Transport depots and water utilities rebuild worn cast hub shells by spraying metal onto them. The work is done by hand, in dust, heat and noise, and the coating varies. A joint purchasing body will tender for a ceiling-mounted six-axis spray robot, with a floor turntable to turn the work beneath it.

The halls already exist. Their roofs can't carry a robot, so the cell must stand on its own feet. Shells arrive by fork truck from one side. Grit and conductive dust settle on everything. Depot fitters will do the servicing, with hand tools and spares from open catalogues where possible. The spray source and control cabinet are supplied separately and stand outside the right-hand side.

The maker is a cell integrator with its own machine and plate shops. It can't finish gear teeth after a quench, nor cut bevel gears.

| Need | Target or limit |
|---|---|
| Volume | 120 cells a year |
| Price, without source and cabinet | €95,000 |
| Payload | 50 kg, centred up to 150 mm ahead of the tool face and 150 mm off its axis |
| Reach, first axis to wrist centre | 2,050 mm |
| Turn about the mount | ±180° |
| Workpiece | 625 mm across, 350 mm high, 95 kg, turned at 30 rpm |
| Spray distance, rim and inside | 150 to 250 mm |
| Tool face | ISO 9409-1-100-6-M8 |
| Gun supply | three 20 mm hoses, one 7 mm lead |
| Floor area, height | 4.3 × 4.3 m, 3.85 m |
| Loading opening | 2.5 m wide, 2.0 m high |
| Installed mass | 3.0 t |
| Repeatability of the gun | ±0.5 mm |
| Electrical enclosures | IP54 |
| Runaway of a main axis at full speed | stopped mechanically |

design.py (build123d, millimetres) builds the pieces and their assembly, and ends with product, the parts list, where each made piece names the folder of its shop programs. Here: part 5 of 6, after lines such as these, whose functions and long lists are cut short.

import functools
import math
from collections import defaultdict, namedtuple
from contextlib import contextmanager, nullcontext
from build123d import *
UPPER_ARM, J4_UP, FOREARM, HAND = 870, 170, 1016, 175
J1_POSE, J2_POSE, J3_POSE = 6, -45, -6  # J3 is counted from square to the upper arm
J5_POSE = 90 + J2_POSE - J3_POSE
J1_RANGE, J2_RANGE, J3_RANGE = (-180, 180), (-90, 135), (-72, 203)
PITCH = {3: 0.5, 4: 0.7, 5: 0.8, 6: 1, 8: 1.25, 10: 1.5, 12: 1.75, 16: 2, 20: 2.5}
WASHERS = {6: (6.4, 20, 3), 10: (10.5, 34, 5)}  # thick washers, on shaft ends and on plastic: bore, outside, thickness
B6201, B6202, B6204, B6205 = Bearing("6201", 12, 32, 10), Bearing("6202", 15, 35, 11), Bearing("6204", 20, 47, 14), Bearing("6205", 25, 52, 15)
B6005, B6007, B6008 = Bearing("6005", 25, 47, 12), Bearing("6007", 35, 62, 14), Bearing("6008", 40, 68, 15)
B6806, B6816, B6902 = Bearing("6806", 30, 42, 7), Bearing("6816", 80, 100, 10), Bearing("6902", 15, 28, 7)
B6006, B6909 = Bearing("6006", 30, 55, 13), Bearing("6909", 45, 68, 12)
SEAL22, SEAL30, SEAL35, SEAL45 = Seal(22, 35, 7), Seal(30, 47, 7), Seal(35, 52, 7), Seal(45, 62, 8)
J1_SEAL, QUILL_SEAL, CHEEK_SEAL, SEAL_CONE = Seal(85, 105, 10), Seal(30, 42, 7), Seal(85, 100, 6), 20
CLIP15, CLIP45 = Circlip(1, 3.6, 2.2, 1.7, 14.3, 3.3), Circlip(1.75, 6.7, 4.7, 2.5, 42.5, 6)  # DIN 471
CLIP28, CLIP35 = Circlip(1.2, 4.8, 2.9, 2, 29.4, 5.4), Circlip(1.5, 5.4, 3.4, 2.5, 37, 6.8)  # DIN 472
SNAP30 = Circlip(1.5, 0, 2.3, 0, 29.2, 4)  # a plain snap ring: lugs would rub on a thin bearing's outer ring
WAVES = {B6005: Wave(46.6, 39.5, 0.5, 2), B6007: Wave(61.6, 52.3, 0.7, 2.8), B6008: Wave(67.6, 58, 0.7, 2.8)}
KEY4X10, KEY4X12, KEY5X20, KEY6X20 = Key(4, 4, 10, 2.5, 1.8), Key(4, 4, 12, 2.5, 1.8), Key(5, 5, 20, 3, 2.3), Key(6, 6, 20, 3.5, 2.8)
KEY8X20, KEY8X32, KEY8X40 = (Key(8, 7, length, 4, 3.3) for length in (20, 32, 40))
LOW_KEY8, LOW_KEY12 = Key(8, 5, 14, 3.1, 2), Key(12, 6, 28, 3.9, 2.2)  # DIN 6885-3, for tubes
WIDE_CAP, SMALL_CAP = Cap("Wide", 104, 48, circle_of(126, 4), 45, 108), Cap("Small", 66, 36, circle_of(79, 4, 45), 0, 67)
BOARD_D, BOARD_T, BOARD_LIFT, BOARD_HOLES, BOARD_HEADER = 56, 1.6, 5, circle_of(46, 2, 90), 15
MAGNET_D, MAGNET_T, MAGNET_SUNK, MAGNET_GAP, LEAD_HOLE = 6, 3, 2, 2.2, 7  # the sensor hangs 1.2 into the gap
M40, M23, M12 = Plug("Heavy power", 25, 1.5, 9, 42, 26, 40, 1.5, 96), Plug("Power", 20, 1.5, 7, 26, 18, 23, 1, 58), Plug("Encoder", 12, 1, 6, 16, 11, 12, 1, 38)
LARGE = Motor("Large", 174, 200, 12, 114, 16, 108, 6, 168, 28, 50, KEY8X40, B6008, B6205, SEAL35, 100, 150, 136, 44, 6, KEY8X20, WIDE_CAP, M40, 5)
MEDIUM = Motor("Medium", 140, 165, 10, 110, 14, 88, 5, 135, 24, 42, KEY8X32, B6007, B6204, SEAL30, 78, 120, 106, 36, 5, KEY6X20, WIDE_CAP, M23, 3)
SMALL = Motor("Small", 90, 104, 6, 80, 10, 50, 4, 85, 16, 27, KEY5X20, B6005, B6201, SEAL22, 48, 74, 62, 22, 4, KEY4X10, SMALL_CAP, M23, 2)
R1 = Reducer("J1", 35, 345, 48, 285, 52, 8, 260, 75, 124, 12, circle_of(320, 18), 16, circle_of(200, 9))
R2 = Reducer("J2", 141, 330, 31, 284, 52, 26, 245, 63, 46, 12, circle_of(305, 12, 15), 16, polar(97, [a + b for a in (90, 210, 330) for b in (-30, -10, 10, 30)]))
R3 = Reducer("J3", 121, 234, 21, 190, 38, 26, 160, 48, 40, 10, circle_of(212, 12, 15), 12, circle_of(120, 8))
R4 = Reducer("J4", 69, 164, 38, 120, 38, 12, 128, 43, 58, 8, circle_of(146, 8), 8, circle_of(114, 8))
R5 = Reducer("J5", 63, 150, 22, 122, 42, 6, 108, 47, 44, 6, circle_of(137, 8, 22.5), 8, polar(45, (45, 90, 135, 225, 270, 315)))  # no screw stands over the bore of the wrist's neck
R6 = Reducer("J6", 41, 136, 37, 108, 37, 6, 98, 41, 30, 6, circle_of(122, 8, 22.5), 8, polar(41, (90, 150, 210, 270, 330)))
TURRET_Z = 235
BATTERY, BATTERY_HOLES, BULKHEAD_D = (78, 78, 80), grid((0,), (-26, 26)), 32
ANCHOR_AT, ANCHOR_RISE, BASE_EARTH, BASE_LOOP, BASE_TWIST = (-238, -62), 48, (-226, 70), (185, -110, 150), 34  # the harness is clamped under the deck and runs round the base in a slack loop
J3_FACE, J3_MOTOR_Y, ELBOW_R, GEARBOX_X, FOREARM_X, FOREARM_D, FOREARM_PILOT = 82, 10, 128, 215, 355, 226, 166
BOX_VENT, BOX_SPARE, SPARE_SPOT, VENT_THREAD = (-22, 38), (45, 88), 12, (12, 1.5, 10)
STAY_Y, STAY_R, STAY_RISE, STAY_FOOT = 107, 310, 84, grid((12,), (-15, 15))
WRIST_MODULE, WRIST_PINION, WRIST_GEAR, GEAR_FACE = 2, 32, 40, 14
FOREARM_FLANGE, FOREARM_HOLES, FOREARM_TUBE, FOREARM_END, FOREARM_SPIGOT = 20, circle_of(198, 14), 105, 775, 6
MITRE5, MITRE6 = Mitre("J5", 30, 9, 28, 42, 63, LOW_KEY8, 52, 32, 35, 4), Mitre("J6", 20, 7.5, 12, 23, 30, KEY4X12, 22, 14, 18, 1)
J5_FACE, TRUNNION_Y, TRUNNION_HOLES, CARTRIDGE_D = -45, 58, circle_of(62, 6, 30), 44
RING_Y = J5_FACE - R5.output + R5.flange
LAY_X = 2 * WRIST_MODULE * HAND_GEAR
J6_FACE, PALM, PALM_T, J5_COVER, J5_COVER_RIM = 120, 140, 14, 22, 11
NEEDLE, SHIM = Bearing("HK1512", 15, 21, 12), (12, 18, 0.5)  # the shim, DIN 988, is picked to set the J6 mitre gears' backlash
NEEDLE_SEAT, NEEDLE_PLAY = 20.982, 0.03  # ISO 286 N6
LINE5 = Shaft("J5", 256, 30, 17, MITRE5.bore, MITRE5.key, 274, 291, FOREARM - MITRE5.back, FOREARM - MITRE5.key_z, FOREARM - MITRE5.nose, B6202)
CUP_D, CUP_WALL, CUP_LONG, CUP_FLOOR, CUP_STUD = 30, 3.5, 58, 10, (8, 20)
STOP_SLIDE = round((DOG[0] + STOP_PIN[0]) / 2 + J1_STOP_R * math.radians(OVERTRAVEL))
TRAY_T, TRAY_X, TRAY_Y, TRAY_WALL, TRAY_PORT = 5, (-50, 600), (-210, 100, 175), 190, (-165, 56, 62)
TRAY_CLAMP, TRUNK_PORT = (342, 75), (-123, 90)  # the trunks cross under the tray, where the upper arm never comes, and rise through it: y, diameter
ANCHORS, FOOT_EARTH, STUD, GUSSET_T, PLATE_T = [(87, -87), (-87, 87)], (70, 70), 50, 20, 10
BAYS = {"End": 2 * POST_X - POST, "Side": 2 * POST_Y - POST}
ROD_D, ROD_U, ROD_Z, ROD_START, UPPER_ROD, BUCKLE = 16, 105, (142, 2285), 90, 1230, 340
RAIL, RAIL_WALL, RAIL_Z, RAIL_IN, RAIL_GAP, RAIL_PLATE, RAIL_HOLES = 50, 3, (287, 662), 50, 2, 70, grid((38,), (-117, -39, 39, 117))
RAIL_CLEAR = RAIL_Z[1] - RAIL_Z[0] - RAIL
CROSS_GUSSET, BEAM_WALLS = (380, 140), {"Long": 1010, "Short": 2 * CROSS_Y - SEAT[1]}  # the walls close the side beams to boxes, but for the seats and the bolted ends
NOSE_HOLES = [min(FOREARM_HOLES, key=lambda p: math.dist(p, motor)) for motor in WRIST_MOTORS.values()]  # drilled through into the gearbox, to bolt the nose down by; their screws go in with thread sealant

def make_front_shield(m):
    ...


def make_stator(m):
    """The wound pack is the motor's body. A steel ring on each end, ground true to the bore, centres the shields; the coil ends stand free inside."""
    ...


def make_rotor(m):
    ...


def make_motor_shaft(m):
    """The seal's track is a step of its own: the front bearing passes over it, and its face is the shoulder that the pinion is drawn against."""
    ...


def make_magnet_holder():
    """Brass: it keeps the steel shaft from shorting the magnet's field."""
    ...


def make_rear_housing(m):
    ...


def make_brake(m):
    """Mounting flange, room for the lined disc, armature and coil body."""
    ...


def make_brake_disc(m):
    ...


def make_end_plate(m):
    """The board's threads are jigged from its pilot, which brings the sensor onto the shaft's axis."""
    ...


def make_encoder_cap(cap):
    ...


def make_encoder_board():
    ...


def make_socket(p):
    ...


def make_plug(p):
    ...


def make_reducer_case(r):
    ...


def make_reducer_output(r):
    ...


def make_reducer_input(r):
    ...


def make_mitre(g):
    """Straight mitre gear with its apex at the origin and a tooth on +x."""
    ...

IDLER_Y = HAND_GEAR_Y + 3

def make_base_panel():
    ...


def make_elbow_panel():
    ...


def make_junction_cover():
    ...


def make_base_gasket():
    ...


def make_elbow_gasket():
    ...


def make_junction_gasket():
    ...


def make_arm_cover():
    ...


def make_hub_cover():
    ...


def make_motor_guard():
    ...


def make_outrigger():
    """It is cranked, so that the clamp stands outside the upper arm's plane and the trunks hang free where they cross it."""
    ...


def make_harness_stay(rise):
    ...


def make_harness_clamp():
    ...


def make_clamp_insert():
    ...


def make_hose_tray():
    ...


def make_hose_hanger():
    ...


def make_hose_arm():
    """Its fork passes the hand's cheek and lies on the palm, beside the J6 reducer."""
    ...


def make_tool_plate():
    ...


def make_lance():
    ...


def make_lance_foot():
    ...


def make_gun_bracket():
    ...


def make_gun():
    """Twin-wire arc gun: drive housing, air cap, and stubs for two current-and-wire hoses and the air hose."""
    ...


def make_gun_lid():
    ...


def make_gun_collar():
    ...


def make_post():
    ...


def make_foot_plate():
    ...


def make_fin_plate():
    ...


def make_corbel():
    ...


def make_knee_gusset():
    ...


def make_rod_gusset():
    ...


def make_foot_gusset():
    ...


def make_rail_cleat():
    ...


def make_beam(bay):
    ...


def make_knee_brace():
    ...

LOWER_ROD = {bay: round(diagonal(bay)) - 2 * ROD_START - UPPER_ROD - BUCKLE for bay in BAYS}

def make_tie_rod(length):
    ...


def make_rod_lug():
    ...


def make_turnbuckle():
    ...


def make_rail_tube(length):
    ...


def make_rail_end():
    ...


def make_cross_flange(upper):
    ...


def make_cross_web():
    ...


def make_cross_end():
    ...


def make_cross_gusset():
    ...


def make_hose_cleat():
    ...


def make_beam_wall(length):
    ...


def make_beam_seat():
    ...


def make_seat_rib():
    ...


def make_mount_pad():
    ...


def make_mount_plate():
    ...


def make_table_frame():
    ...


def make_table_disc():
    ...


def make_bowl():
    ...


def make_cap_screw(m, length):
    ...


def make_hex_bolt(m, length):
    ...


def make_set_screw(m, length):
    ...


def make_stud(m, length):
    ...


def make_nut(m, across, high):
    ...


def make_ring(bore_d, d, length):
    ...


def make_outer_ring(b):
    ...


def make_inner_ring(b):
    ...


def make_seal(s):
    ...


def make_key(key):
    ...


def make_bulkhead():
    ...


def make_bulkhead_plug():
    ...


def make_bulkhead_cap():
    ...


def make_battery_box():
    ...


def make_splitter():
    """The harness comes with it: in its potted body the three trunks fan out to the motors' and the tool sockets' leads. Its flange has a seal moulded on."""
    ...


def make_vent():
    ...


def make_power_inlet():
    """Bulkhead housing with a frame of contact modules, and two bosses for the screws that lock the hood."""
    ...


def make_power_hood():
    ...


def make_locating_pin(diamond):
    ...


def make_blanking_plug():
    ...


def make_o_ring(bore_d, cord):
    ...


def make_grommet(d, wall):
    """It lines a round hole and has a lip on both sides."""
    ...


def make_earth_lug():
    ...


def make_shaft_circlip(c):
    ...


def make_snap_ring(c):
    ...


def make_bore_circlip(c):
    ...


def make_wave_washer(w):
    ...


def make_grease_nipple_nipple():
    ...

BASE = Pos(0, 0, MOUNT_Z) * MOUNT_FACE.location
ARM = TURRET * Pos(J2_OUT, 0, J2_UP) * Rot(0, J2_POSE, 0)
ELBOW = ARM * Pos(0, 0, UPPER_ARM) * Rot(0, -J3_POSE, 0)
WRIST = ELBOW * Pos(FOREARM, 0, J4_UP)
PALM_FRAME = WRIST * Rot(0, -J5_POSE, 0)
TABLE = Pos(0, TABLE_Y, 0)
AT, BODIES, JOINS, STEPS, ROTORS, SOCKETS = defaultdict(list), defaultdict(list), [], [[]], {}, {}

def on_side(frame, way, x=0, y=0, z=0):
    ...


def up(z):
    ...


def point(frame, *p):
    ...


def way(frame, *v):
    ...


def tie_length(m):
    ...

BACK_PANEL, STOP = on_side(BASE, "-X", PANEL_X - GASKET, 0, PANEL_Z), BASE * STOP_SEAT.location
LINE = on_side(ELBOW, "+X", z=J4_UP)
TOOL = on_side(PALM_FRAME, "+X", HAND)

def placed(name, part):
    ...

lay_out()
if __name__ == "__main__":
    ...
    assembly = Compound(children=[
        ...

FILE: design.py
        *placed("Medium end plate", make_end_plate(MEDIUM)),  # Medium end plate
        *placed("Small front shield", make_front_shield(SMALL)),  # Small front shield
        *placed("Small rear housing", make_rear_housing(SMALL)),  # Small rear housing
        *placed("Small motor shaft", make_motor_shaft(SMALL)),  # Small motor shaft
        *placed("Small end plate", make_end_plate(SMALL)),  # Small end plate
        *placed("Wide encoder cap", make_encoder_cap(WIDE_CAP)),  # Wide encoder cap
        *placed("Small encoder cap", make_encoder_cap(SMALL_CAP)),  # Small encoder cap
        *placed("Encoder board", make_encoder_board()),  # Encoder board
        *placed("Base panel", make_base_panel()),  # Base panel
        *placed("Elbow panel", make_elbow_panel()),  # Elbow panel
        *placed("Junction cover", make_junction_cover()),  # Junction cover
        *placed("Base gasket", make_base_gasket()),  # Base gasket
        *placed("Elbow gasket", make_elbow_gasket()),  # Elbow gasket
        *placed("Junction gasket", make_junction_gasket()),  # Junction gasket
        *placed("Arm cover", make_arm_cover()),  # Arm cover
        *placed("Hub cover", make_hub_cover()),  # Hub cover
        *placed("Motor guard", make_motor_guard()),  # Motor guard
        *placed("Outrigger", make_outrigger()),  # Outrigger
        *placed("Harness stay", make_harness_stay(STAY_RISE)),  # Harness stay
        *placed("Harness anchor", make_harness_stay(ANCHOR_RISE)),  # Harness anchor
        *placed("Magnet holder", make_magnet_holder()),  # Magnet holder
        *placed("Hose tray", make_hose_tray()),  # Hose tray
        *placed("Hose hanger", make_hose_hanger()),  # Hose hanger
        *placed("Hose arm", make_hose_arm()),  # Hose arm
        *placed("Tool plate", make_tool_plate()),  # Tool plate
        *placed("Lance", make_lance()),  # Lance
        *placed("Lance foot", make_lance_foot()),  # Lance foot
        *placed("Gun bracket", make_gun_bracket()),  # Gun bracket
        *placed("Post", make_post()),  # Post
        *placed("Foot plate", make_foot_plate()),  # Foot plate
        *placed("Fin plate", make_fin_plate()),  # Fin plate
        *placed("Corbel", make_corbel()),  # Corbel
        *placed("Knee gusset", make_knee_gusset()),  # Knee gusset
        *placed("Rod gusset", make_rod_gusset()),  # Rod gusset
        *placed("Foot gusset", make_foot_gusset()),  # Foot gusset
        *placed("Rail cleat", make_rail_cleat()),  # Rail cleat
        *placed("End beam", make_beam("End")),  # End beam
        *placed("Side beam", make_beam("Side")),  # Side beam
        *placed("Long beam wall", make_beam_wall(BEAM_WALLS["Long"])),  # Long beam wall
        *placed("Short beam wall", make_beam_wall(BEAM_WALLS["Short"])),  # Short beam wall
        *placed("Knee brace", make_knee_brace()),  # Knee brace
        *placed("Upper tie rod", make_tie_rod(UPPER_ROD)),  # Upper tie rod
        *placed("End tie rod", make_tie_rod(LOWER_ROD["End"])),  # End tie rod
        *placed("Side tie rod", make_tie_rod(LOWER_ROD["Side"])),  # Side tie rod
        *placed("Rod lug", make_rod_lug()),  # Rod lug
        *placed("End rail", make_rail_tube(BAYS["End"] - 2 * RAIL_GAP)),  # End rail
        *placed("Side rail", make_rail_tube(BAYS["Side"] - 2 * RAIL_GAP)),  # Side rail
        *placed("Rail upright", make_rail_tube(RAIL_CLEAR)),  # Rail upright
        *placed("Rail end", make_rail_end()),  # Rail end
        *placed("Upper flange", make_cross_flange(True)),  # Upper flange
        *placed("Lower flange", make_cross_flange(False)),  # Lower flange
        *placed("Cross beam web", make_cross_web()),  # Cross beam web
        *placed("Cross beam end", make_cross_end()),  # Cross beam end
        *placed("Cross beam gusset", make_cross_gusset()),  # Cross beam gusset
        *placed("Beam seat", make_beam_seat()),  # Beam seat
        *placed("Seat rib", make_seat_rib()),  # Seat rib
        *placed("Hose cleat", make_hose_cleat()),  # Hose cleat
        *placed("Mount pad", make_mount_pad()),  # Mount pad
        *placed("Mount plate", make_mount_plate()),  # Mount plate
        *placed("J1 reducer case", make_reducer_case(R1)),  # J1 reducer case
        *placed("J1 reducer output", make_reducer_output(R1)),  # J1 reducer output
        *placed("J1 reducer input", make_reducer_input(R1)),  # J1 reducer input
        *placed("J2 reducer case", make_reducer_case(R2)),  # J2 reducer case
        *placed("J2 reducer output", make_reducer_output(R2)),  # J2 reducer output
        *placed("J2 reducer input", make_reducer_input(R2)),  # J2 reducer input
        *placed("J3 reducer case", make_reducer_case(R3)),  # J3 reducer case
        *placed("J3 reducer output", make_reducer_output(R3)),  # J3 reducer output
        *placed("J3 reducer input", make_reducer_input(R3)),  # J3 reducer input
        *placed("J4 reducer case", make_reducer_case(R4)),  # J4 reducer case
        *placed("J4 reducer output", make_reducer_output(R4)),  # J4 reducer output
        *placed("J4 reducer input", make_reducer_input(R4)),  # J4 reducer input
        *placed("J5 reducer case", make_reducer_case(R5)),  # J5 reducer case
        *placed("J5 reducer output", make_reducer_output(R5)),  # J5 reducer output
        *placed("J5 reducer input", make_reducer_input(R5)),  # J5 reducer input
        *placed("J6 reducer case", make_reducer_case(R6)),  # J6 reducer case
        *placed("J6 reducer output", make_reducer_output(R6)),  # J6 reducer output
        *placed("J6 reducer input", make_reducer_input(R6)),  # J6 reducer input
        *placed("Large stator", make_stator(LARGE)),  # Large stator
        *placed("Large rotor", make_rotor(LARGE)),  # Large rotor
        *placed("Large brake", make_brake(LARGE)),  # Large brake
        *placed("Large brake disc", make_brake_disc(LARGE)),  # Large brake disc
        *placed("Large tie bolt", make_cap_screw(LARGE.tie, tie_length(LARGE))),  # Large tie bolt
        *placed("Medium stator", make_stator(MEDIUM)),  # Medium stator
        *placed("Medium rotor", make_rotor(MEDIUM)),  # Medium rotor
        *placed("Medium brake", make_brake(MEDIUM)),  # Medium brake
        *placed("Medium brake disc", make_brake_disc(MEDIUM)),  # Medium brake disc
        *placed("Medium tie bolt", make_cap_screw(MEDIUM.tie, tie_length(MEDIUM))),  # Medium tie bolt
        *placed("Small stator", make_stator(SMALL)),  # Small stator
        *placed("Small rotor", make_rotor(SMALL)),  # Small rotor
        *placed("Small brake", make_brake(SMALL)),  # Small brake
        *placed("Small brake disc", make_brake_disc(SMALL)),  # Small brake disc
        *placed("Small tie bolt", make_cap_screw(SMALL.tie, tie_length(SMALL))),  # Small tie bolt
        *placed("Bearing 6201 outer ring", make_outer_ring(B6201)),  # Bearing 6201 outer ring
        *placed("Bearing 6201 inner ring", make_inner_ring(B6201)),  # Bearing 6201 inner ring
        *placed("Bearing 6202 outer ring", make_outer_ring(B6202)),  # Bearing 6202 outer ring
        *placed("Bearing 6202 inner ring", make_inner_ring(B6202)),  # Bearing 6202 inner ring
        *placed("Bearing 6204 outer ring", make_outer_ring(B6204)),  # Bearing 6204 outer ring
        *placed("Bearing 6204 inner ring", make_inner_ring(B6204)),  # Bearing 6204 inner ring
        *placed("Bearing 6205 outer ring", make_outer_ring(B6205)),  # Bearing 6205 outer ring
        *placed("Bearing 6205 inner ring", make_inner_ring(B6205)),  # Bearing 6205 inner ring
        *placed("Bearing 6005 outer ring", make_outer_ring(B6005)),  # Bearing 6005 outer ring
        *placed("Bearing 6005 inner ring", make_inner_ring(B6005)),  # Bearing 6005 inner ring
        *placed("Bearing 6007 outer ring", make_outer_ring(B6007)),  # Bearing 6007 outer ring
        *placed("Bearing 6007 inner ring", make_inner_ring(B6007)),  # Bearing 6007 inner ring
        *placed("Bearing 6008 outer ring", make_outer_ring(B6008)),  # Bearing 6008 outer ring
        *placed("Bearing 6008 inner ring", make_inner_ring(B6008)),  # Bearing 6008 inner ring
        *placed("Bearing 6806 outer ring", make_outer_ring(B6806)),  # Bearing 6806 outer ring
        *placed("Bearing 6806 inner ring", make_inner_ring(B6806)),  # Bearing 6806 inner ring
        *placed("Bearing 6816 outer ring", make_outer_ring(B6816)),  # Bearing 6816 outer ring
        *placed("Bearing 6816 inner ring", make_inner_ring(B6816)),  # Bearing 6816 inner ring
        *placed("Bearing 6902 outer ring", make_outer_ring(B6902)),  # Bearing 6902 outer ring
        *placed("Bearing 6902 inner ring", make_inner_ring(B6902)),  # Bearing 6902 inner ring
        *placed("Bearing 6006 outer ring", make_outer_ring(B6006)),  # Bearing 6006 outer ring
        *placed("Bearing 6006 inner ring", make_inner_ring(B6006)),  # Bearing 6006 inner ring
        *placed("Bearing 6909 outer ring", make_outer_ring(B6909)),  # Bearing 6909 outer ring
        *placed("Bearing 6909 inner ring", make_inner_ring(B6909)),  # Bearing 6909 inner ring
        *placed("Needle bearing", make_ring(NEEDLE.bore + NEEDLE_PLAY, NEEDLE.d, NEEDLE.width)),  # Needle bearing
        *placed("Shaft seal 22", make_seal(SEAL22)),  # Shaft seal 22
        *placed("Shaft seal 30", make_seal(SEAL30)),  # Shaft seal 30
        *placed("Shaft seal 35", make_seal(SEAL35)),  # Shaft seal 35
        *placed("Shaft seal 45", make_seal(SEAL45)),  # Shaft seal 45
        *placed("Shaft seal 85", make_seal(J1_SEAL)),  # Shaft seal 85
        *placed("Quill seal", make_seal(QUILL_SEAL)),  # Quill seal
        *placed("Cheek seal", make_seal(CHEEK_SEAL)),  # Cheek seal
        *placed("Key 4x4x10", make_key(KEY4X10)),  # Key 4x4x10
        *placed("Key 4x4x12", make_key(KEY4X12)),  # Key 4x4x12
        *placed("Key 5x5x20", make_key(KEY5X20)),  # Key 5x5x20
        *placed("Key 6x6x20", make_key(KEY6X20)),  # Key 6x6x20
        *placed("Key 8x7x20", make_key(KEY8X20)),  # Key 8x7x20
        *placed("Key 8x7x32", make_key(KEY8X32)),  # Key 8x7x32
        *placed("Key 8x7x40", make_key(KEY8X40)),  # Key 8x7x40
        *placed("Key 8x5x14", make_key(LOW_KEY8)),  # Key 8x5x14
        *placed("Key 12x6x28", make_key(LOW_KEY12)),  # Key 12x6x28
        *placed("J5 mitre gear", make_mitre(MITRE5)),  # J5 mitre gear
        *placed("J6 mitre gear", make_mitre(MITRE6)),  # J6 mitre gear
        *placed("Shim 12", make_ring(*SHIM)),  # Shim 12
        *placed("Heavy power socket", make_socket(M40)),  # Heavy power socket
        *placed("Heavy power plug", make_plug(M40)),  # Heavy power plug
        *placed("Power socket", make_socket(M23)),  # Power socket
        *placed("Power plug", make_plug(M23)),  # Power plug
        *placed("Encoder socket", make_socket(M12)),  # Encoder socket
        *placed("Encoder plug", make_plug(M12)),  # Encoder plug
        *placed("Power inlet", make_power_inlet()),  # Power inlet
        *placed("Power hood", make_power_hood()),  # Power hood
        *placed("Bulkhead socket", make_bulkhead()),  # Bulkhead socket
        *placed("Bulkhead nut", make_nut(BULKHEAD_D, 38, 6)),  # Bulkhead nut
        *placed("Bulkhead plug", make_bulkhead_plug()),  # Bulkhead plug
        *placed("Battery box", make_battery_box()),  # Battery box
        *placed("Harness splitter", make_splitter()),  # Harness splitter
        *placed("Vent plug", make_vent()),  # Vent plug
        *placed("Encoder magnet", make_ring(0, MAGNET_D, MAGNET_T)),  # Encoder magnet
        *placed("Board spacer", make_ring(3.2, 6, BOARD_LIFT)),  # Board spacer
        *placed("Blanking plug", make_blanking_plug()),  # Blanking plug
        *placed("Spray gun", make_gun()),  # Spray gun
        *placed("Spray gun lid", make_gun_lid()),  # Spray gun lid
        *placed("Hose clip", make_gun_collar()),  # Hose clip
        *placed("Washer M6", make_ring(*WASHERS[6])),  # Washer M6
        *placed("Washer M10", make_ring(*WASHERS[10])),  # Washer M10
        *placed("Dowel 4x16", make_ring(0, 4, 16)),  # Dowel 4x16
        *placed("Dowel 8x16", make_ring(0, 8, 16)),  # Dowel 8x16
        *placed("Round locating pin", make_locating_pin(False)),  # Round locating pin
        *placed("Diamond locating pin", make_locating_pin(True)),  # Diamond locating pin
        *placed("Nut M4", make_nut(4, 7, 3.2)),  # Nut M4
        *placed("Nut M6", make_nut(6, 10, 5.2)),  # Nut M6
        *placed("Nut M16", make_nut(16, 24, 14.8)),  # Nut M16
        *placed("Turnbuckle", make_turnbuckle()),  # Turnbuckle
        *placed("Grease nipple", make_grease_nipple_nipple()),  # Grease nipple
        *placed("Bulkhead cap", make_bulkhead_cap()),  # Bulkhead cap
        *placed("Turntable frame", make_table_frame()),  # Turntable frame
        *placed("Turntable disc", make_table_disc()),  # Turntable disc
        *placed("Bowl", make_bowl()),  # Bowl
        *placed("Harness clamp", make_harness_clamp()),  # Harness clamp
        *placed("Clamp insert", make_clamp_insert()),  # Clamp insert
        *placed("Hose clamp", make_harness_clamp()),  # Hose clamp
        *placed("Grease plug", make_set_screw(8, 10)),  # Grease plug
        *placed("Anchor stud", make_stud(20, STUD)),  # Anchor stud
        *placed("Cup stud", make_stud(*CUP_STUD)),  # Cup stud
        *placed("Nut M20", make_nut(20, 30, 18)),  # Nut M20
        *placed("Socket nut", make_nut(M12.stub, 15, 3)),  # Socket nut
        *placed("Earth lug", make_earth_lug()),  # Earth lug
        *placed("Hose grommet", make_grommet(TRAY_PORT[2], TRAY_T)),  # Hose grommet
        *placed("Harness grommet", make_grommet(TRUNK_PORT[1], TRAY_T)),  # Harness grommet
        *placed("Shaft circlip 15", make_shaft_circlip(CLIP15)),  # Shaft circlip 15
        *placed("Shaft circlip 45", make_shaft_circlip(CLIP45)),  # Shaft circlip 45
        *placed("Snap ring 30", make_snap_ring(SNAP30)),  # Snap ring 30
        *placed("Bore circlip 28", make_bore_circlip(CLIP28)),  # Bore circlip 28
        *placed("Bore circlip 35", make_bore_circlip(CLIP35)),  # Bore circlip 35
        *placed("Wave washer 47", make_wave_washer(WAVES[B6005])),  # Wave washer 47
        *placed("Wave washer 62", make_wave_washer(WAVES[B6007])),  # Wave washer 62
        *placed("Wave washer 68", make_wave_washer(WAVES[B6008])),  # Wave washer 68
        *placed("O-ring 41x2", make_o_ring(41, 2)),  # O-ring 41x2
        *placed("O-ring 60x2", make_o_ring(60, 2)),  # O-ring 60x2
        *placed("O-ring 67x1.5", make_o_ring(67, 1.5)),  # O-ring 67x1.5
        *placed("O-ring 73x2", make_o_ring(73, 2)),  # O-ring 73x2
        *placed("O-ring 77x2", make_o_ring(77, 2)),  # O-ring 77x2
        *placed("O-ring 84x2", make_o_ring(84, 2)),  # O-ring 84x2
        *placed("O-ring 87x2", make_o_ring(87, 2)),  # O-ring 87x2
        *placed("O-ring 90x2", make_o_ring(90, 2)),  # O-ring 90x2
        *placed("O-ring 100x1.5", make_o_ring(100, 1.5)),  # O-ring 100x1.5
        *placed("O-ring 105x2", make_o_ring(105, 2)),  # O-ring 105x2
        *placed("O-ring 107x2", make_o_ring(107, 2)),  # O-ring 107x2
        *placed("O-ring 108x1.5", make_o_ring(108, 1.5)),  # O-ring 108x1.5
        *placed("O-ring 111x2", make_o_ring(111, 2)),  # O-ring 111x2
        *placed("O-ring 117x2", make_o_ring(117, 2)),  # O-ring 117x2
        *placed("O-ring 119x2", make_o_ring(119, 2)),  # O-ring 119x2
        *placed("O-ring 120x2", make_o_ring(120, 2)),  # O-ring 120x2
        *placed("O-ring 150x2", make_o_ring(150, 2)),  # O-ring 150x2
        *placed("O-ring 163x2", make_o_ring(163, 2)),  # O-ring 163x2
        *placed("O-ring 187x2", make_o_ring(187, 2)),  # O-ring 187x2
        *placed("O-ring 281x2", make_o_ring(281, 2)),  # O-ring 281x2
        *placed("O-ring 282x2", make_o_ring(282, 2)),  # O-ring 282x2
        *placed("Cap screw M3x10", make_cap_screw(3, 10)),  # Cap screw M3x10
        *placed("Cap screw M4x8", make_cap_screw(4, 8)),  # Cap screw M4x8
        *placed("Cap screw M4x12", make_cap_screw(4, 12)),  # Cap screw M4x12
        *placed("Cap screw M4x16", make_cap_screw(4, 16)),  # Cap screw M4x16
        *placed("Cap screw M4x30", make_cap_screw(4, 30)),  # Cap screw M4x30
        *placed("Cap screw M5x8", make_cap_screw(5, 8)),  # Cap screw M5x8
        *placed("Cap screw M5x14", make_cap_screw(5, 14)),  # Cap screw M5x14
        *placed("Cap screw M5x16", make_cap_screw(5, 16)),  # Cap screw M5x16
        *placed("Cap screw M5x45", make_cap_screw(5, 45)),  # Cap screw M5x45
        *placed("Cap screw M6x12", make_cap_screw(6, 12)),  # Cap screw M6x12
        *placed("Cap screw M6x14", make_cap_screw(6, 14)),  # Cap screw M6x14
        *placed("Cap screw M6x16", make_cap_screw(6, 16)),  # Cap screw M6x16
        *placed("Cap screw M6x20", make_cap_screw(6, 20)),  # Cap screw M6x20
        *placed("Cap screw M6x35", make_cap_screw(6, 35)),  # Cap screw M6x35
        *placed("Cap screw M6x40", make_cap_screw(6, 40)),  # Cap screw M6x40
        *placed("Cap screw M6x45", make_cap_screw(6, 45)),  # Cap screw M6x45
        *placed("Cap screw M6x55", make_cap_screw(6, 55)),  # Cap screw M6x55
        *placed("Cap screw M8x16", make_cap_screw(8, 16)),  # Cap screw M8x16
        *placed("Cap screw M8x20", make_cap_screw(8, 20)),  # Cap screw M8x20
        *placed("Cap screw M8x30", make_cap_screw(8, 30)),  # Cap screw M8x30
        *placed("Cap screw M8x45", make_cap_screw(8, 45)),  # Cap screw M8x45
        *placed("Cap screw M8x55", make_cap_screw(8, 55)),  # Cap screw M8x55
        *placed("Cap screw M10x20", make_cap_screw(10, 20)),  # Cap screw M10x20
        *placed("Cap screw M10x30", make_cap_screw(10, 30)),  # Cap screw M10x30
        *placed("Cap screw M10x35", make_cap_screw(10, 35)),  # Cap screw M10x35
        *placed("Cap screw M10x60", make_cap_screw(10, 60)),  # Cap screw M10x60
        *placed("Cap screw M10x70", make_cap_screw(10, 70)),  # Cap screw M10x70
        *placed("Cap screw M12x30", make_cap_screw(12, 30)),  # Cap screw M12x30
        *placed("Cap screw M12x40", make_cap_screw(12, 40)),  # Cap screw M12x40
        *placed("Cap screw M12x45", make_cap_screw(12, 45)),  # Cap screw M12x45
        *placed("Cap screw M12x55", make_cap_screw(12, 55)),  # Cap screw M12x55
        *placed("Cap screw M12x60", make_cap_screw(12, 60)),  # Cap screw M12x60
        *placed("Cap screw M16x50", make_cap_screw(16, 50)),  # Cap screw M16x50
        *placed("Cap screw M16x55", make_cap_screw(16, 55)),  # Cap screw M16x55
        *placed("Cap screw M20x30", make_cap_screw(20, 30)),  # Cap screw M20x30
        *placed("Cap screw M20x55", make_cap_screw(20, 55)),  # Cap screw M20x55
        *placed("Hex bolt M16x25", make_hex_bolt(16, 25)),  # Hex bolt M16x25
        *placed("Hex bolt M16x30", make_hex_bolt(16, 30)),  # Hex bolt M16x30
        *placed("Hex bolt M16x50", make_hex_bolt(16, 50)),  # Hex bolt M16x50
        *placed("Hex bolt M16x70", make_hex_bolt(16, 70)),  # Hex bolt M16x70
    ])

    YELLOW, OCHRE, SAND, TAN, RED = "#e9cb1e paint", "#d8961a paint", "#bd9a66 paint", "#8a6a38 paint", "#a3283c plastic"

    def made(folder, material, finish):
        return {"folder": folder, "material": material, "finish": finish}

    def bought(name, material, finish, grams, threads=()):
        return {"bought": name, "material": material, "finish": finish, "grams": grams, **({"threads": threads} if threads else {})}

    def springy(name, grams):
        return {**bought(name, "spring steel", "blackened steel", grams), "flexible": True}

    def cap_screw(m, length):
        return {"bought": f"ISO4762 M{m}x{length}", "finish": "blackened steel"}

    def thread(male, d, pitch, start, end):
        return {"male": male, "d": d, "pitch": pitch, "from": [0, 0, start], "to": [0, 0, end]}

    def tie_bolt(m):
        length = tie_length(m)
        return bought(f"motor through bolt M{m.tie} x {length}, socket head", "steel", "blackened steel", round(0.0062 * m.tie ** 2 * length), [thread(True, m.tie, PITCH[m.tie], 24 - length, -length)])

    def tapped(make, *sizes):
        return [{"male": False, "d": c["d"], "pitch": c["pitch"], "from": point(c["on"].location, *p, 0), "to": point(c["on"].location, *p, -c["depth"])}
                for c in make.cuts[repr(sizes)] if c["kind"] == "tap" for p in c["at"]]

    def nose_thread(p, male):
        return {"male": male, "d": p.nose, "pitch": p.nose_pitch, "from": [p.body / 2 + 2, 0, p.high], "to": [p.body / 2 + 10, 0, p.high]}

    def socket_threads(p):
        return [thread(True, p.stub, p.stub_pitch, 0, -p.stub_length), nose_thread(p, True)]

    PIECES = {
        "Base": made("base", "cast iron", "#26282b paint"),
        "Turret": made("turret", "ductile iron", YELLOW),
        "Upper arm": made("upper_arm", "ductile iron", YELLOW),
        "Elbow housing": made("elbow_housing", "aluminium A356", YELLOW),
        "Forearm": made("forearm", "aluminium A356", YELLOW),
        "Wrist housing": made("wrist_housing", "aluminium A356", YELLOW),
        "Hand housing": made("hand_housing", "aluminium A356", YELLOW),
        "Cable tube": made("cable_tube", "steel C45", "bright steel"),
        "Tube liner": made("tube_liner", "PA12", "light grey plastic"),
        "J1 stop block": made("j1_stop_block", "steel C45", "blackened steel"),
        "J1 stop pin": made("j1_stop_pin", "alloy steel 42CrMo4", "blackened steel"),
        "Stop dog": made("stop_dog", "alloy steel 42CrMo4", "blackened steel"),
        "Crush cup": made("crush_cup", "mild steel S235", "blackened steel"),
        "Stop buffer": made("stop_buffer", "aluminium 1050-H14", "black anodised aluminium"),
        "Centre gear": made("centre_gear", "alloy steel 42CrMo4", "ground steel"),
        "J1 pinion": made("j1_pinion", "alloy steel 42CrMo4", "ground steel"),
        "J4 pinion": made("j4_pinion", "alloy steel 42CrMo4", "ground steel"),
        "J5 pinion": made("j5_pinion", "alloy steel 42CrMo4", "ground steel"),
        "J6 pinion": made("j6_pinion", "alloy steel 42CrMo4", "ground steel"),
        "J4 gear": made("j4_gear", "alloy steel 42CrMo4", "ground steel"),
        "J5 gear": made("j5_gear", "alloy steel 42CrMo4", "ground steel"),
        "J6 gear": made("j6_gear", "alloy steel 42CrMo4", "ground steel"),
        "J4 tube": made("j4_tube", "alloy steel 42CrMo4", "ground steel"),
        "J5 tube": made("j5_tube", "alloy steel 42CrMo4", "ground steel"),
        "J6 shaft": made("j6_shaft", "hardened shaft steel", "ground steel"),
        "Quill": made("quill", "aluminium 6061-T6", YELLOW),
        "J4 bearing retainer": made("j4_bearing_retainer", "mild steel S235", "blackened steel"),
        "J5 bearing retainer": made("j5_bearing_retainer", "mild steel S235", "blackened steel"),
        "Trunnion": made("trunnion", "steel C45", "bright steel"),
        "Lay cartridge": made("lay_cartridge", "steel C45", "bright steel"),
        "Cross shaft": made("cross_shaft", "alloy steel 42CrMo4", "ground steel"),
        "Hand gear": made("hand_gear", "alloy steel 42CrMo4", "ground steel"),
        "Idler gear": made("idler_gear", "alloy steel 42CrMo4", "ground steel"),
        "Idler pin": made("idler_pin", "alloy steel 42CrMo4", "bright steel"),
        "Cheek cover": made("cheek_cover", "aluminium 6061-T6", YELLOW),
        "J5 cover": made("j5_cover", "aluminium 6061-T6", "black paint"),
        "Tool flange": made("tool_flange", "steel C45", "bright steel"),
        "Large front shield": made("large_front_shield", "aluminium 6061-T6", "black paint"),
        "Large rear housing": made("large_rear_housing", "aluminium 6061-T6", "black paint"),
        "Large motor shaft": made("large_motor_shaft", "alloy steel 42CrMo4", "bright steel"),
        "Large end plate": made("large_end_plate", "mild steel S235", "black paint"),
        "Medium front shield": made("medium_front_shield", "aluminium 6061-T6", "black paint"),
        "Medium rear housing": made("medium_rear_housing", "aluminium 6061-T6", "black paint"),
        "Medium motor shaft": made("medium_motor_shaft", "alloy steel 42CrMo4", "bright steel"),
        "Medium end plate": made("medium_end_plate", "mild steel S235", "black paint"),
        "Small front shield": made("small_front_shield", "aluminium 6061-T6", "black paint"),
        "Small rear housing": made("small_rear_housing", "aluminium 6061-T6", "black paint"),
        "Small motor shaft": made("small_motor_shaft", "alloy steel 42CrMo4", "bright steel"),
        "Small end plate": made("small_end_plate", "mild steel S235", "black paint"),
        "Wide encoder cap": made("wide_encoder_cap", "PA6-GF30", RED),
        "Small encoder cap": made("small_encoder_cap", "PA6-GF30", RED),
        "Encoder board": made("encoder_board", "FR4", "green plastic"),
        "Base panel": made("base_panel", "mild steel S235", "black paint"),
        "Elbow panel": made("elbow_panel", "mild steel S235", "black paint"),
        "Junction cover": made("junction_cover", "mild steel S235", YELLOW),
        "Base gasket": made("base_gasket", "foam", "black rubber"),
        "Elbow gasket": made("elbow_gasket", "foam", "black rubber"),
        "Junction gasket": made("junction_gasket", "foam", "black rubber"),
        "Arm cover": made("arm_cover", "mild steel S235", YELLOW),
        "Hub cover": made("hub_cover", "mild steel S235", YELLOW),
        "Motor guard": made("motor_guard", "mild steel S235", YELLOW),
        "Outrigger": made("outrigger", "mild steel S235", YELLOW),
        "Harness stay": made("harness_stay", "mild steel S235", YELLOW),
        "Harness anchor": made("harness_anchor", "mild steel S235", "black paint"),
        "Magnet holder": made("magnet_holder", "brass C360", "brass"),
        "Hose tray": made("hose_tray", "aluminium 5052-H32", "aluminium"),
        "Hose hanger": made("hose_hanger", "mild steel S235", "black paint"),
        "Hose arm": made("hose_arm", "mild steel S235", "zinc steel"),
        "Tool plate": made("tool_plate", "mild steel S235", TAN),
        "Lance": made("lance", "mild steel S235", TAN),
        "Lance foot": made("lance_foot", "mild steel S235", TAN),
        "Gun bracket": made("gun_bracket", "aluminium 5052-H32", "aluminium"),
        "Post": made("post", "mild steel S235", OCHRE),
        "Foot plate": made("foot_plate", "mild steel S235", OCHRE),
        "Fin plate": made("fin_plate", "mild steel S235", OCHRE),
        "Corbel": made("corbel", "mild steel S235", OCHRE),
        "Knee gusset": made("knee_gusset", "mild steel S235", OCHRE),
        "Rod gusset": made("rod_gusset", "mild steel S235", OCHRE),
        "Foot gusset": made("foot_gusset", "mild steel S235", OCHRE),
        "Rail cleat": made("rail_cleat", "mild steel S235", OCHRE),
        "End beam": made("end_beam", "mild steel S235", OCHRE),
        "Side beam": made("side_beam", "mild steel S235", OCHRE),
        "Long beam wall": made("long_beam_wall", "mild steel S235", OCHRE),
        "Short beam wall": made("short_beam_wall", "mild steel S235", OCHRE),
        "Knee brace": made("knee_brace", "mild steel S235", OCHRE),
        "Upper tie rod": made("upper_tie_rod", "mild steel S235", OCHRE),
        "End tie rod": made("end_tie_rod", "mild steel S235", OCHRE),
        "Side tie rod": made("side_tie_rod", "mild steel S235", OCHRE),
        "Rod lug": made("rod_lug", "mild steel S235", OCHRE),
        "End rail": made("end_rail", "mild steel S235", OCHRE),
        "Side rail": made("side_rail", "mild steel S235", OCHRE),
        "Rail upright": made("rail_upright", "mild steel S235", OCHRE),
        "Rail end": made("rail_end", "mild steel S235", OCHRE),
        "Upper flange": made("upper_flange", "mild steel S235", OCHRE),
        "Lower flange": made("lower_flange", "mild steel S235", OCHRE),
        "Cross beam web": made("cross_beam_web", "mild steel S235", OCHRE),
        "Cross beam end": made("cross_beam_end", "mild steel S235", OCHRE),
        "Cross beam gusset": made("cross_beam_gusset", "mild steel S235", OCHRE),
        "Beam seat": made("beam_seat", "mild steel S235", OCHRE),
        "Seat rib": made("seat_rib", "mild steel S235", OCHRE),
        "Hose cleat": made("hose_cleat", "mild steel S235", OCHRE),
        "Mount pad": made("mount_pad", "mild steel S235", OCHRE),
        "Mount plate": made("mount_plate", "mild steel S235", OCHRE),
        "J1 reducer case": bought("hollow cycloidal reducer with main bearings, 35 to 1, 1960 N m", "steel", "black paint", 21000, tapped(make_reducer_case, R1)),
        "J1 reducer output": bought("hollow cycloidal reducer with main bearings, 35 to 1, 1960 N m", "steel", "blackened steel", 31000, tapped(make_reducer_output, R1)),
        "J1 reducer input": bought("hollow cycloidal reducer with main bearings, 35 to 1, 1960 N m", "steel", "ground steel", 2600, tapped(make_reducer_input, R1)),
        "J2 reducer case": bought("cycloidal reducer with main bearings, 141 to 1, 3130 N m", "steel", "black paint", 16000, tapped(make_reducer_case, R2)),
        "J2 reducer output": bought("cycloidal reducer with main bearings, 141 to 1, 3130 N m", "steel", "blackened steel", 27000, tapped(make_reducer_output, R2)),
        "J2 reducer input": bought("cycloidal reducer with main bearings, 141 to 1, 3130 N m", "steel", "ground steel", 1000, tapped(make_reducer_input, R2)),
        "J3 reducer case": bought("cycloidal reducer with main bearings, 121 to 1, 1225 N m", "steel", "black paint", 6000, tapped(make_reducer_case, R3)),
        "J3 reducer output": bought("cycloidal reducer with main bearings, 121 to 1, 1225 N m", "steel", "blackened steel", 9500, tapped(make_reducer_output, R3)),
        "J3 reducer input": bought("cycloidal reducer with main bearings, 121 to 1, 1225 N m", "steel", "ground steel", 800, tapped(make_reducer_input, R3)),
        "J4 reducer case": bought("hollow-shaft cycloidal reducer with crossed rollers, 69 to 1, 268 N m", "steel", "black paint", 2700, tapped(make_reducer_case, R4)),
        "J4 reducer output": bought("hollow-shaft cycloidal reducer with crossed rollers, 69 to 1, 268 N m", "steel", "blackened steel", 3700, tapped(make_reducer_output, R4)),
        "J4 reducer input": bought("hollow-shaft cycloidal reducer with crossed rollers, 69 to 1, 268 N m", "steel", "ground steel", 400, tapped(make_reducer_input, R4)),
        "J5 reducer case": bought("cycloidal reducer with main bearings, 63 to 1, 245 N m", "steel", "black paint", 1700, tapped(make_reducer_case, R5)),
        "J5 reducer output": bought("cycloidal reducer with main bearings, 63 to 1, 245 N m", "steel", "blackened steel", 2700, tapped(make_reducer_output, R5)),
        "J5 reducer input": bought("cycloidal reducer with main bearings, 63 to 1, 245 N m", "steel", "ground steel", 600, tapped(make_reducer_input, R5)),
        "J6 reducer case": bought("cycloidal reducer with crossed rollers, 41 to 1, 167 N m", "steel", "black paint", 1900, tapped(make_reducer_case, R6)),
        "J6 reducer output": bought("cycloidal reducer with crossed rollers, 41 to 1, 167 N m", "steel", "blackened steel", 2200, tapped(make_reducer_output, R6)),
        "J6 reducer input": bought("cycloidal reducer with crossed rollers, 41 to 1, 167 N m", "steel", "ground steel", 230, tapped(make_reducer_input, R6)),
        "Large stator": bought("AC servo motor stator and rotor set 174, 200 V, 4.5 kW, 28 N m, wound for 4200 rpm", "steel", "black paint", 11000),
        "Large rotor": bought("AC servo motor stator and rotor set 174, 200 V, 4.5 kW, 28 N m, wound for 4200 rpm", "steel", "bright steel", 5400),
        "Large brake": bought("spring-applied servo brake 40 N m, 90 V", "steel", "zinc steel", 3700),
        "Large brake disc": bought("spring-applied servo brake 40 N m, 90 V", "steel", "blackened steel", 400),
        "Large tie bolt": tie_bolt(LARGE),
        "Medium stator": bought("AC servo motor stator and rotor set 140, 200 V, 2.7 kW, 13 N m, wound for 3600 rpm", "steel", "black paint", 6000),
        "Medium rotor": bought("AC servo motor stator and rotor set 140, 200 V, 2.7 kW, 13 N m, wound for 3600 rpm", "steel", "bright steel", 2600),
        "Medium brake": bought("spring-applied servo brake 20 N m, 90 V", "steel", "zinc steel", 1800),
        "Medium brake disc": bought("spring-applied servo brake 20 N m, 90 V", "steel", "blackened steel", 250),
        "Medium tie bolt": tie_bolt(MEDIUM),
        "Small stator": bought("AC servo motor stator and rotor set 90, 200 V, 1 kW, 4 N m", "steel", "black paint", 1600),
        "Small rotor": bought("AC servo motor stator and rotor set 90, 200 V, 1 kW, 4 N m", "steel", "bright steel", 520),
        "Small brake": bought("spring-applied servo brake 4 N m, 90 V", "steel", "zinc steel", 380),
        "Small brake disc": bought("spring-applied servo brake 4 N m, 90 V", "steel", "blackened steel", 70),
        "Small tie bolt": tie_bolt(SMALL),
        "Bearing 6201 outer ring": bought("deep groove ball bearing 6201-2RS C3", "bearing steel", "ground steel", 20),
        "Bearing 6201 inner ring": bought("deep groove ball bearing 6201-2RS C3", "bearing steel", "ground steel", 17),
        "Bearing 6202 outer ring": bought("deep groove ball bearing 6202-2RS C3", "bearing steel", "ground steel", 25),
        "Bearing 6202 inner ring": bought("deep groove ball bearing 6202-2RS C3", "bearing steel", "ground steel", 20),
        "Bearing 6204 outer ring": bought("deep groove ball bearing 6204-2RS C3", "bearing steel", "ground steel", 58),

        "Bearing 6204 inner ring": bought("deep groove ball bearing 6204-2RS C3", "bearing steel", "ground steel", 48),
        "Bearing 6205 outer ring": bought("deep groove ball bearing 6205-2RS C3", "bearing steel", "ground steel", 70),
        "Bearing 6205 inner ring": bought("deep groove ball bearing 6205-2RS C3", "bearing steel", "ground steel", 58),
        "Bearing 6005 outer ring": bought("deep groove ball bearing 6005-2RS C3", "bearing steel", "ground steel", 44),
        "Bearing 6005 inner ring": bought("deep groove ball bearing 6005-2RS C3", "bearing steel", "ground steel", 36),
        "Bearing 6007 outer ring": bought("deep groove ball bearing 6007-2RS C3", "bearing steel", "ground steel", 85),
        "Bearing 6007 inner ring": bought("deep groove ball bearing 6007-2RS C3", "bearing steel", "ground steel", 70),
        "Bearing 6008 outer ring": bought("deep groove ball bearing 6008-2RS C3", "bearing steel", "ground steel", 106),
        "Bearing 6008 inner ring": bought("deep groove ball bearing 6008-2RS C3", "bearing steel", "ground steel", 86),
        "Bearing 6806 outer ring": bought("deep groove ball bearing 6806-2RS C3", "bearing steel", "ground steel", 14),
        "Bearing 6806 inner ring": bought("deep groove ball bearing 6806-2RS C3", "bearing steel", "ground steel", 12),
        "Bearing 6816 outer ring": bought("deep groove ball bearing 6816-2RS C3", "bearing steel", "ground steel", 82),
        "Bearing 6816 inner ring": bought("deep groove ball bearing 6816-2RS C3", "bearing steel", "ground steel", 68),
        "Bearing 6902 outer ring": bought("deep groove ball bearing 6902-2RS C3", "bearing steel", "ground steel", 9),
        "Bearing 6902 inner ring": bought("deep groove ball bearing 6902-2RS C3", "bearing steel", "ground steel", 7),
        "Bearing 6006 outer ring": bought("deep groove ball bearing 6006-2RS C3", "bearing steel", "ground steel", 64),
        "Bearing 6006 inner ring": bought("deep groove ball bearing 6006-2RS C3", "bearing steel", "ground steel", 52),
        "Bearing 6909 outer ring": bought("deep groove ball bearing 6909-2RS C3", "bearing steel", "ground steel", 72),
        "Bearing 6909 inner ring": bought("deep groove ball bearing 6909-2RS C3", "bearing steel", "ground steel", 58),
        "Needle bearing": bought("drawn cup needle bearing HK1512, 15 x 21 x 12", "bearing steel", "ground steel", 11),
        "Shaft seal 22": bought("rotary shaft seal 22 x 35 x 7, type A, fkm", "rubber", "black rubber", 9),
        "Shaft seal 30": bought("rotary shaft seal 30 x 47 x 7, type A, fkm", "rubber", "black rubber", 16),
        "Shaft seal 35": bought("rotary shaft seal 35 x 52 x 7, type A, fkm", "rubber", "black rubber", 18),
        "Shaft seal 45": bought("rotary shaft seal 45 x 62 x 8, type A, fkm", "rubber", "black rubber", 24),
        "Shaft seal 85": bought("rotary shaft seal 85 x 105 x 10, type A, fkm", "rubber", "black rubber", 62),
        "Quill seal": bought("rotary shaft seal 30 x 42 x 7, type A, fkm", "rubber", "black rubber", 11),
        "Cheek seal": bought("rotary shaft seal 85 x 100 x 6, type A, fkm", "rubber", "black rubber", 30),
        "Key 4x4x10": bought("parallel key DIN6885 A 4 x 4 x 10, steel C45", "steel C45", "bright steel", 1.1),
        "Key 4x4x12": bought("parallel key DIN6885 A 4 x 4 x 12, steel C45", "steel C45", "bright steel", 1.4),
        "Key 5x5x20": bought("parallel key DIN6885 A 5 x 5 x 20, steel C45", "steel C45", "bright steel", 3.7),
        "Key 6x6x20": bought("parallel key DIN6885 A 6 x 6 x 20, steel C45", "steel C45", "bright steel", 5.3),
        "Key 8x7x20": bought("parallel key DIN6885 A 8 x 7 x 20, steel C45", "steel C45", "bright steel", 8),
        "Key 8x7x32": bought("parallel key DIN6885 A 8 x 7 x 32, steel C45", "steel C45", "bright steel", 13),
        "Key 8x7x40": bought("parallel key DIN6885 A 8 x 7 x 40, steel C45", "steel C45", "bright steel", 17),
        "Key 8x5x14": bought("parallel key DIN6885-3 A 8 x 5 x 14, steel C45", "steel C45", "bright steel", 3.9),
        "Key 12x6x28": bought("parallel key DIN6885-3 A 12 x 6 x 28, steel C45", "steel C45", "bright steel", 14),
        "J5 mitre gear": bought("hardened mitre gear, module 2, 30 teeth, bore 28 H7 with keyway 8 x 2", "steel", "ground steel", 270),
        "J6 mitre gear": bought("hardened mitre gear, module 2, 20 teeth, bore 12 H7 with keyway 4 x 1.8", "steel", "ground steel", 65),
        "Shim 12": bought("shim ring DIN 988 12 x 18 x 0.5", "spring steel", "bright steel", 0.5),
        "Heavy power socket": bought("angled socket, M40 motor connector, 6 poles, 630 V, 75 A", "zinc", "black paint", 340, socket_threads(M40)),
        "Heavy power plug": bought("keyed plug, M40 motor connector, 6 poles, 630 V, 75 A", "zinc", "black plastic", 380, [nose_thread(M40, False)]),
        "Power socket": bought("angled socket, M23 motor connector, 6 poles, 630 V, 30 A", "zinc", "black paint", 95, socket_threads(M23)),
        "Power plug": bought("keyed plug, M23 motor connector, 6 poles, 630 V, 30 A", "zinc", "black plastic", 110, [nose_thread(M23, False)]),
        "Encoder socket": bought("angled socket, M12 encoder connector, 8 poles, 30 V, 2 A", "zinc", "black paint", 20, socket_threads(M12)),
        "Encoder plug": bought("keyed plug, M12 encoder connector, 8 poles, 30 V, 2 A", "zinc", "black plastic", 22, [nose_thread(M12, False)]),
        "Power inlet": bought("keyed bulkhead socket, size 24 B with screw locking, IP65, 500 V: 6 contacts of 100 A, 3 of 40 A, 24 of 16 A and earth", "aluminium", "grey paint", 620, tapped(make_power_inlet)),
        "Power hood": bought("keyed cable plug in a side-entry hood, size 24 B, IP65, 500 V: 6 contacts of 100 A, 3 of 40 A, 24 of 16 A and earth", "aluminium", "grey paint", 760),
        "Bulkhead socket": bought("keyed circular bulkhead socket M32, IP67, 37 poles, 60 V, 5 A", "aluminium", "aluminium", 90, [thread(True, BULKHEAD_D, 1.5, 0, -14), thread(True, 36, 1.5, 8, 24)]),
        "Bulkhead nut": bought("lock nut M32 x 1.5", "brass", "nickel", 22, [thread(False, BULKHEAD_D, 1.5, 0, 6)]),
        "Bulkhead plug": bought("keyed circular cable plug M36, IP67, 37 poles, 60 V, 5 A", "aluminium", "aluminium", 150, [thread(False, 36, 1.5, 10, 24)]),
        "Battery box": bought("encoder battery box 6 V with four alkaline D cells, lid and 1 A fuse", "ABS", "black plastic", 700, tapped(make_battery_box)),
        "Harness splitter": bought("potted cable splitter with sealed flange, IP67, 630 V, 30 A", "PA6", "black plastic", 380),
        "Vent plug": bought("membrane vent plug M12 x 1.5, IP67", "PA6", "black plastic", 3, [thread(True, *VENT_THREAD[:2], 0, -VENT_THREAD[2])]),
        "Encoder magnet": bought("encoder magnet 6 x 3, N35H, magnetised across its diameter", "steel", "nickel", 0.6),
        "Board spacer": bought("spacer sleeve 3.2 x 6 x 5", "brass", "nickel", 0.8),
        "Blanking plug": bought("screw plug M20 with collar, hexagon socket", "steel", "blackened steel", 63, [thread(True, 20, PITCH[20], 0, -14)]),
        "Spray gun": bought("twin-wire arc spray gun, 350 A", "aluminium", "black paint", 3600, tapped(make_gun)),
        "Spray gun lid": bought("twin-wire arc spray gun, 350 A", "bakelite", "#5a3038 plastic", 80),
        "Hose clip": bought("three-way hose clip, 24 mm", "PA6", "light grey plastic", 130),
        "Washer M6": bought("hardened washer for M6, 6.4 x 20 x 3", "steel", "zinc steel", 6.6),
        "Washer M10": bought("hardened shaft-end washer for M10", "steel", "zinc steel", 32),
        "Dowel 4x16": {"bought": "ISO2338 4x16"},
        "Dowel 8x16": {"bought": "ISO2338 8x16"},
        "Round locating pin": bought("locating dowel pin 12 r6 / g6 x 30, hardened and ground, with a tapered nose", "steel", "ground steel", 25),
        "Diamond locating pin": bought("diamond locating dowel pin 12 r6 / g6 x 30, hardened and ground, with a tapered nose", "steel", "ground steel", 21),
        "Nut M4": {"bought": "ISO4032 M4", "finish": "zinc steel"},
        "Nut M6": {"bought": "ISO4032 M6", "finish": "zinc steel"},
        "Nut M16": {"bought": "ISO4032 M16", "finish": "blackened steel"},
        "Turnbuckle": bought("turnbuckle DIN 1480 M16 with weld-on ends", "mild steel S235", OCHRE, 900),
        "Grease nipple": bought("grease nipple M10x1, DIN 71412 A, straight", "zinc steel", "zinc steel", 6.1, [thread(True, 10, 1, -5.5, 0)]),
        "Bulkhead cap": bought("screw cap M36 for a circular socket", "aluminium", "aluminium", 28, [thread(False, 36, 1.5, 10, 24)]),
        "Turntable frame": bought("flush floor turntable with gear motor, 400 V, 1.1 kW, 30 rpm", "steel", SAND, 170000),
        "Turntable disc": bought("flush floor turntable with gear motor, 400 V, 1.1 kW, 30 rpm", "steel", SAND, 180000),
        "Bowl": {**bought("workpiece: cast hub shell", "cast iron", "#6b4a22 paint", 95000), "prop": True},
        "Harness clamp": bought("triple cable clamp with slit EPDM insert, 3 x 20 mm", "PP", "black plastic", 28),
        "Clamp insert": bought("triple cable clamp with slit EPDM insert, 3 x 20 mm", "rubber", "black rubber", 22),
        "Hose clamp": bought("triple cable clamp with slit EPDM insert, 3 x 20 mm", "PP", "light grey plastic", 28),
        "Grease plug": bought("taper plug M8, hexagon socket", "steel", "zinc steel", 3, [thread(True, 8, PITCH[8], 0, -10)]),
        "Anchor stud": {"bought": f"ROD M20x{STUD}"},
        "Cup stud": {"bought": f"ROD M{CUP_STUD[0]}x{CUP_STUD[1]}"},
        "Nut M20": {"bought": "ISO4032 M20", "finish": "blackened steel"},
        "Socket nut": bought("lock nut M12 x 1 for a panel connector", "brass", "nickel", 2, [thread(False, M12.stub, M12.stub_pitch, 0, 3)]),
        "Earth lug": bought("protective earth ring terminal M6", "copper", "nickel", 3),
        "Hose grommet": bought("open grommet, EPDM, for a 62 mm hole in 5 mm sheet", "rubber", "black rubber", 6),
        "Harness grommet": bought("open grommet, EPDM, for a 90 mm hole in 5 mm sheet", "rubber", "black rubber", 9),
        "Shaft circlip 15": springy("shaft circlip DIN 471 15 x 1, groove 14.3 x 1.1", 0.7),
        "Shaft circlip 45": springy("shaft circlip DIN 471 45 x 1.75, groove 42.5 x 1.85", 7.5),
        "Snap ring 30": springy("shaft circlip without lugs, snap ring SW 30 x 1.5, groove 29.2 x 1.6", 2.6),
        "Bore circlip 28": springy("bore circlip DIN 472 28 x 1.2, groove 29.4 x 1.3", 1.8),
        "Bore circlip 35": springy("bore circlip DIN 472 35 x 1.5, groove 37 x 1.6", 3.3),
        "Wave washer 47": springy("wave spring washer for bearing 6005, 46.6 x 39.5 x 0.5, 80 N", 1.9),
        "Wave washer 62": springy("wave spring washer for bearing 6007, 61.6 x 52.3 x 0.7, 120 N", 4.6),
        "Wave washer 68": springy("wave spring washer for bearing 6008, 67.6 x 58 x 0.7, 130 N", 5.2),
        "O-ring 41x2": {"bought": "ORING 41x2"},
        "O-ring 60x2": {"bought": "ORING 60x2"},
        "O-ring 67x1.5": {"bought": "ORING 67x1.5"},
        "O-ring 73x2": {"bought": "ORING 73x2"},
        "O-ring 77x2": {"bought": "ORING 77x2"},
        "O-ring 84x2": {"bought": "ORING 84x2"},
        "O-ring 87x2": {"bought": "ORING 87x2"},
        "O-ring 90x2": {"bought": "ORING 90x2"},
        "O-ring 100x1.5": {"bought": "ORING 100x1.5"},
        "O-ring 105x2": {"bought": "ORING 105x2"},
        "O-ring 107x2": {"bought": "ORING 107x2"},
        "O-ring 108x1.5": {"bought": "ORING 108x1.5"},
        "O-ring 111x2": {"bought": "ORING 111x2"},
        "O-ring 117x2": {"bought": "ORING 117x2"},
        "O-ring 119x2": {"bought": "ORING 119x2"},
        "O-ring 120x2": {"bought": "ORING 120x2"},
        "O-ring 150x2": {"bought": "ORING 150x2"},
        "O-ring 163x2": {"bought": "ORING 163x2"},
        "O-ring 187x2": {"bought": "ORING 187x2"},
        "O-ring 281x2": {"bought": "ORING 281x2"},
        "O-ring 282x2": {"bought": "ORING 282x2"},
        "Cap screw M3x10": cap_screw(3, 10),
        "Cap screw M4x8": cap_screw(4, 8),
        "Cap screw M4x12": cap_screw(4, 12),
        "Cap screw M4x16": cap_screw(4, 16),
        "Cap screw M4x30": cap_screw(4, 30),
        "Cap screw M5x8": cap_screw(5, 8),
        "Cap screw M5x14": cap_screw(5, 14),
        "Cap screw M5x16": cap_screw(5, 16),
        "Cap screw M5x45": cap_screw(5, 45),
        "Cap screw M6x12": cap_screw(6, 12),
        "Cap screw M6x14": cap_screw(6, 14),
        "Cap screw M6x16": cap_screw(6, 16),
        "Cap screw M6x20": cap_screw(6, 20),
        "Cap screw M6x35": cap_screw(6, 35),
        "Cap screw M6x40": cap_screw(6, 40),
        "Cap screw M6x45": cap_screw(6, 45),
        "Cap screw M6x55": cap_screw(6, 55),
        "Cap screw M8x16": cap_screw(8, 16),
        "Cap screw M8x20": cap_screw(8, 20),
        "Cap screw M8x30": cap_screw(8, 30),
        "Cap screw M8x45": cap_screw(8, 45),
        "Cap screw M8x55": cap_screw(8, 55),
        "Cap screw M10x20": cap_screw(10, 20),
        "Cap screw M10x30": cap_screw(10, 30),
        "Cap screw M10x35": cap_screw(10, 35),
        "Cap screw M10x60": cap_screw(10, 60),
        "Cap screw M10x70": cap_screw(10, 70),
        "Cap screw M12x30": cap_screw(12, 30),
        "Cap screw M12x40": cap_screw(12, 40),
        "Cap screw M12x45": cap_screw(12, 45),
        "Cap screw M12x55": cap_screw(12, 55),
        "Cap screw M12x60": cap_screw(12, 60),
        "Cap screw M16x50": cap_screw(16, 50),
        "Cap screw M16x55": cap_screw(16, 55),
        "Cap screw M20x30": cap_screw(20, 30),
        "Cap screw M20x55": cap_screw(20, 55),
        "Hex bolt M16x25": {"bought": "ISO4017 M16x25", "finish": "blackened steel"},
        "Hex bolt M16x30": {"bought": "ISO4017 M16x30", "finish": "blackened steel"},
        "Hex bolt M16x50": {"bought": "ISO4017 M16x50", "finish": "blackened steel"},
        "Hex bolt M16x70": {"bought": "ISO4017 M16x70", "finish": "blackened steel"},
    }

    def hinge(name, on, moves, frame, span=None, pose=0):
        limits = {"range": [span[0] - pose, span[1] - pose]} if span else {}
        return {"name": name, "type": "hinge", "on": on, "moves": moves, "at": point(frame), "axis": way(frame), **limits}

    def geared(follows, drive, ratio, follower, driver):
        return {"follows": follows, "drive": drive, "ratio": ratio, "between": [follower, driver]}

    def reduced(follows, r, ratio=None):
        return {**geared(follows, r.name, ratio or -r.ratio, f"{r.name} reducer input-1", f"{r.name} reducer output-1"), "unit": True}

    def driven(axis, size, number, rated, peak, speed, **more):
        return {"joint": axis, "by": [f"{size} stator-{number}", f"{size} rotor-{number}"], "rated": rated, "peak": peak, "speed": speed, "brake": True, **more}

    SPUR = WRIST_GEAR / WRIST_PINION

    product = {
        "name": "Inverted six-axis metallizing robot on its portal",
        "yearly": 120,
        "pieces": PIECES,
        "bodies": dict(BODIES),
        "joins": JOINS,  # keys, dowels and lip seals are tight by their standards' tolerances and drawn at nominal size
        # The ranges are the bare arm's, set in the controller. In the cell it also keeps the arm off the beams, and J4 and J6 within the half turn that the hoses allow.
        "joints": [
            hinge("J1", "portal", "turret", BASE * up(TURRET_Z), J1_RANGE, J1_POSE),
            hinge("J2", "turret", "upper arm", on_side(ARM, "+Y"), J2_RANGE, J2_POSE),
            hinge("J3", "upper arm", "forearm", on_side(ELBOW, "-Y"), J3_RANGE, J3_POSE),  # against the upper arm; with J2 it covers -160 to 280 from the level
            hinge("J4", "forearm", "wrist", LINE * up(FOREARM_END), (-360, 360)),
            hinge("J5", "wrist", "hand", on_side(WRIST, "-Y"), (-125, 125), J5_POSE),
            hinge("J6", "hand", "flange", TOOL, (-360, 360)),
            hinge("table", "portal", "table", TABLE),
            {"name": "stop pin", "type": "slide", "on": "portal", "moves": "stop pin", "at": point(STOP), "axis": way(STOP, 1, 0, 0), "range": [-STOP_SLIDE, STOP_SLIDE]},
            hinge("centre gear", "turret", "centre gear", BASE * up(TURRET_Z)),
            *[hinge(f"{axis} rotor", body, f"{axis} rotor", place) for axis, (_, body, place) in ROTORS.items()],
            hinge("J4 shaft", "forearm", "J4 shaft", LINE * up(FOREARM_X)),
            hinge("J5 shaft", "wrist", "J5 shaft", LINE * up(FOREARM - MITRE5.back)),
            hinge("J6 shaft", "wrist", "J6 shaft", LINE * up(LINE5.end)),
            hinge("J5 input", "hand", "J5 input", on_side(WRIST, "-Y", y=RING_Y)),
            hinge("cross shaft", "wrist", "cross shaft", on_side(WRIST, "+Y", y=TRUNNION_Y)),
            hinge("idler", "hand", "idler", on_side(PALM_FRAME, "+Y", LAY_X / 2, IDLER_Y)),
            hinge("lay shaft", "hand", "lay shaft", on_side(PALM_FRAME, "+Y", LAY_X, TRUNNION_Y)),
            hinge("J6 input", "hand", "J6 input", on_side(PALM_FRAME, "+X", J6_FACE)),
        ],
        "stops": [{"joint": "stop pin", "at": end, "between": ["J1 stop pin-1", f"Crush cup-{k}"]} for k, end in ((1, -STOP_SLIDE), (2, STOP_SLIDE))],
        "followers": [{"joint": "stop pin", "between": ["J1 stop pin-1", "Stop dog-1"], "pushed": True}],
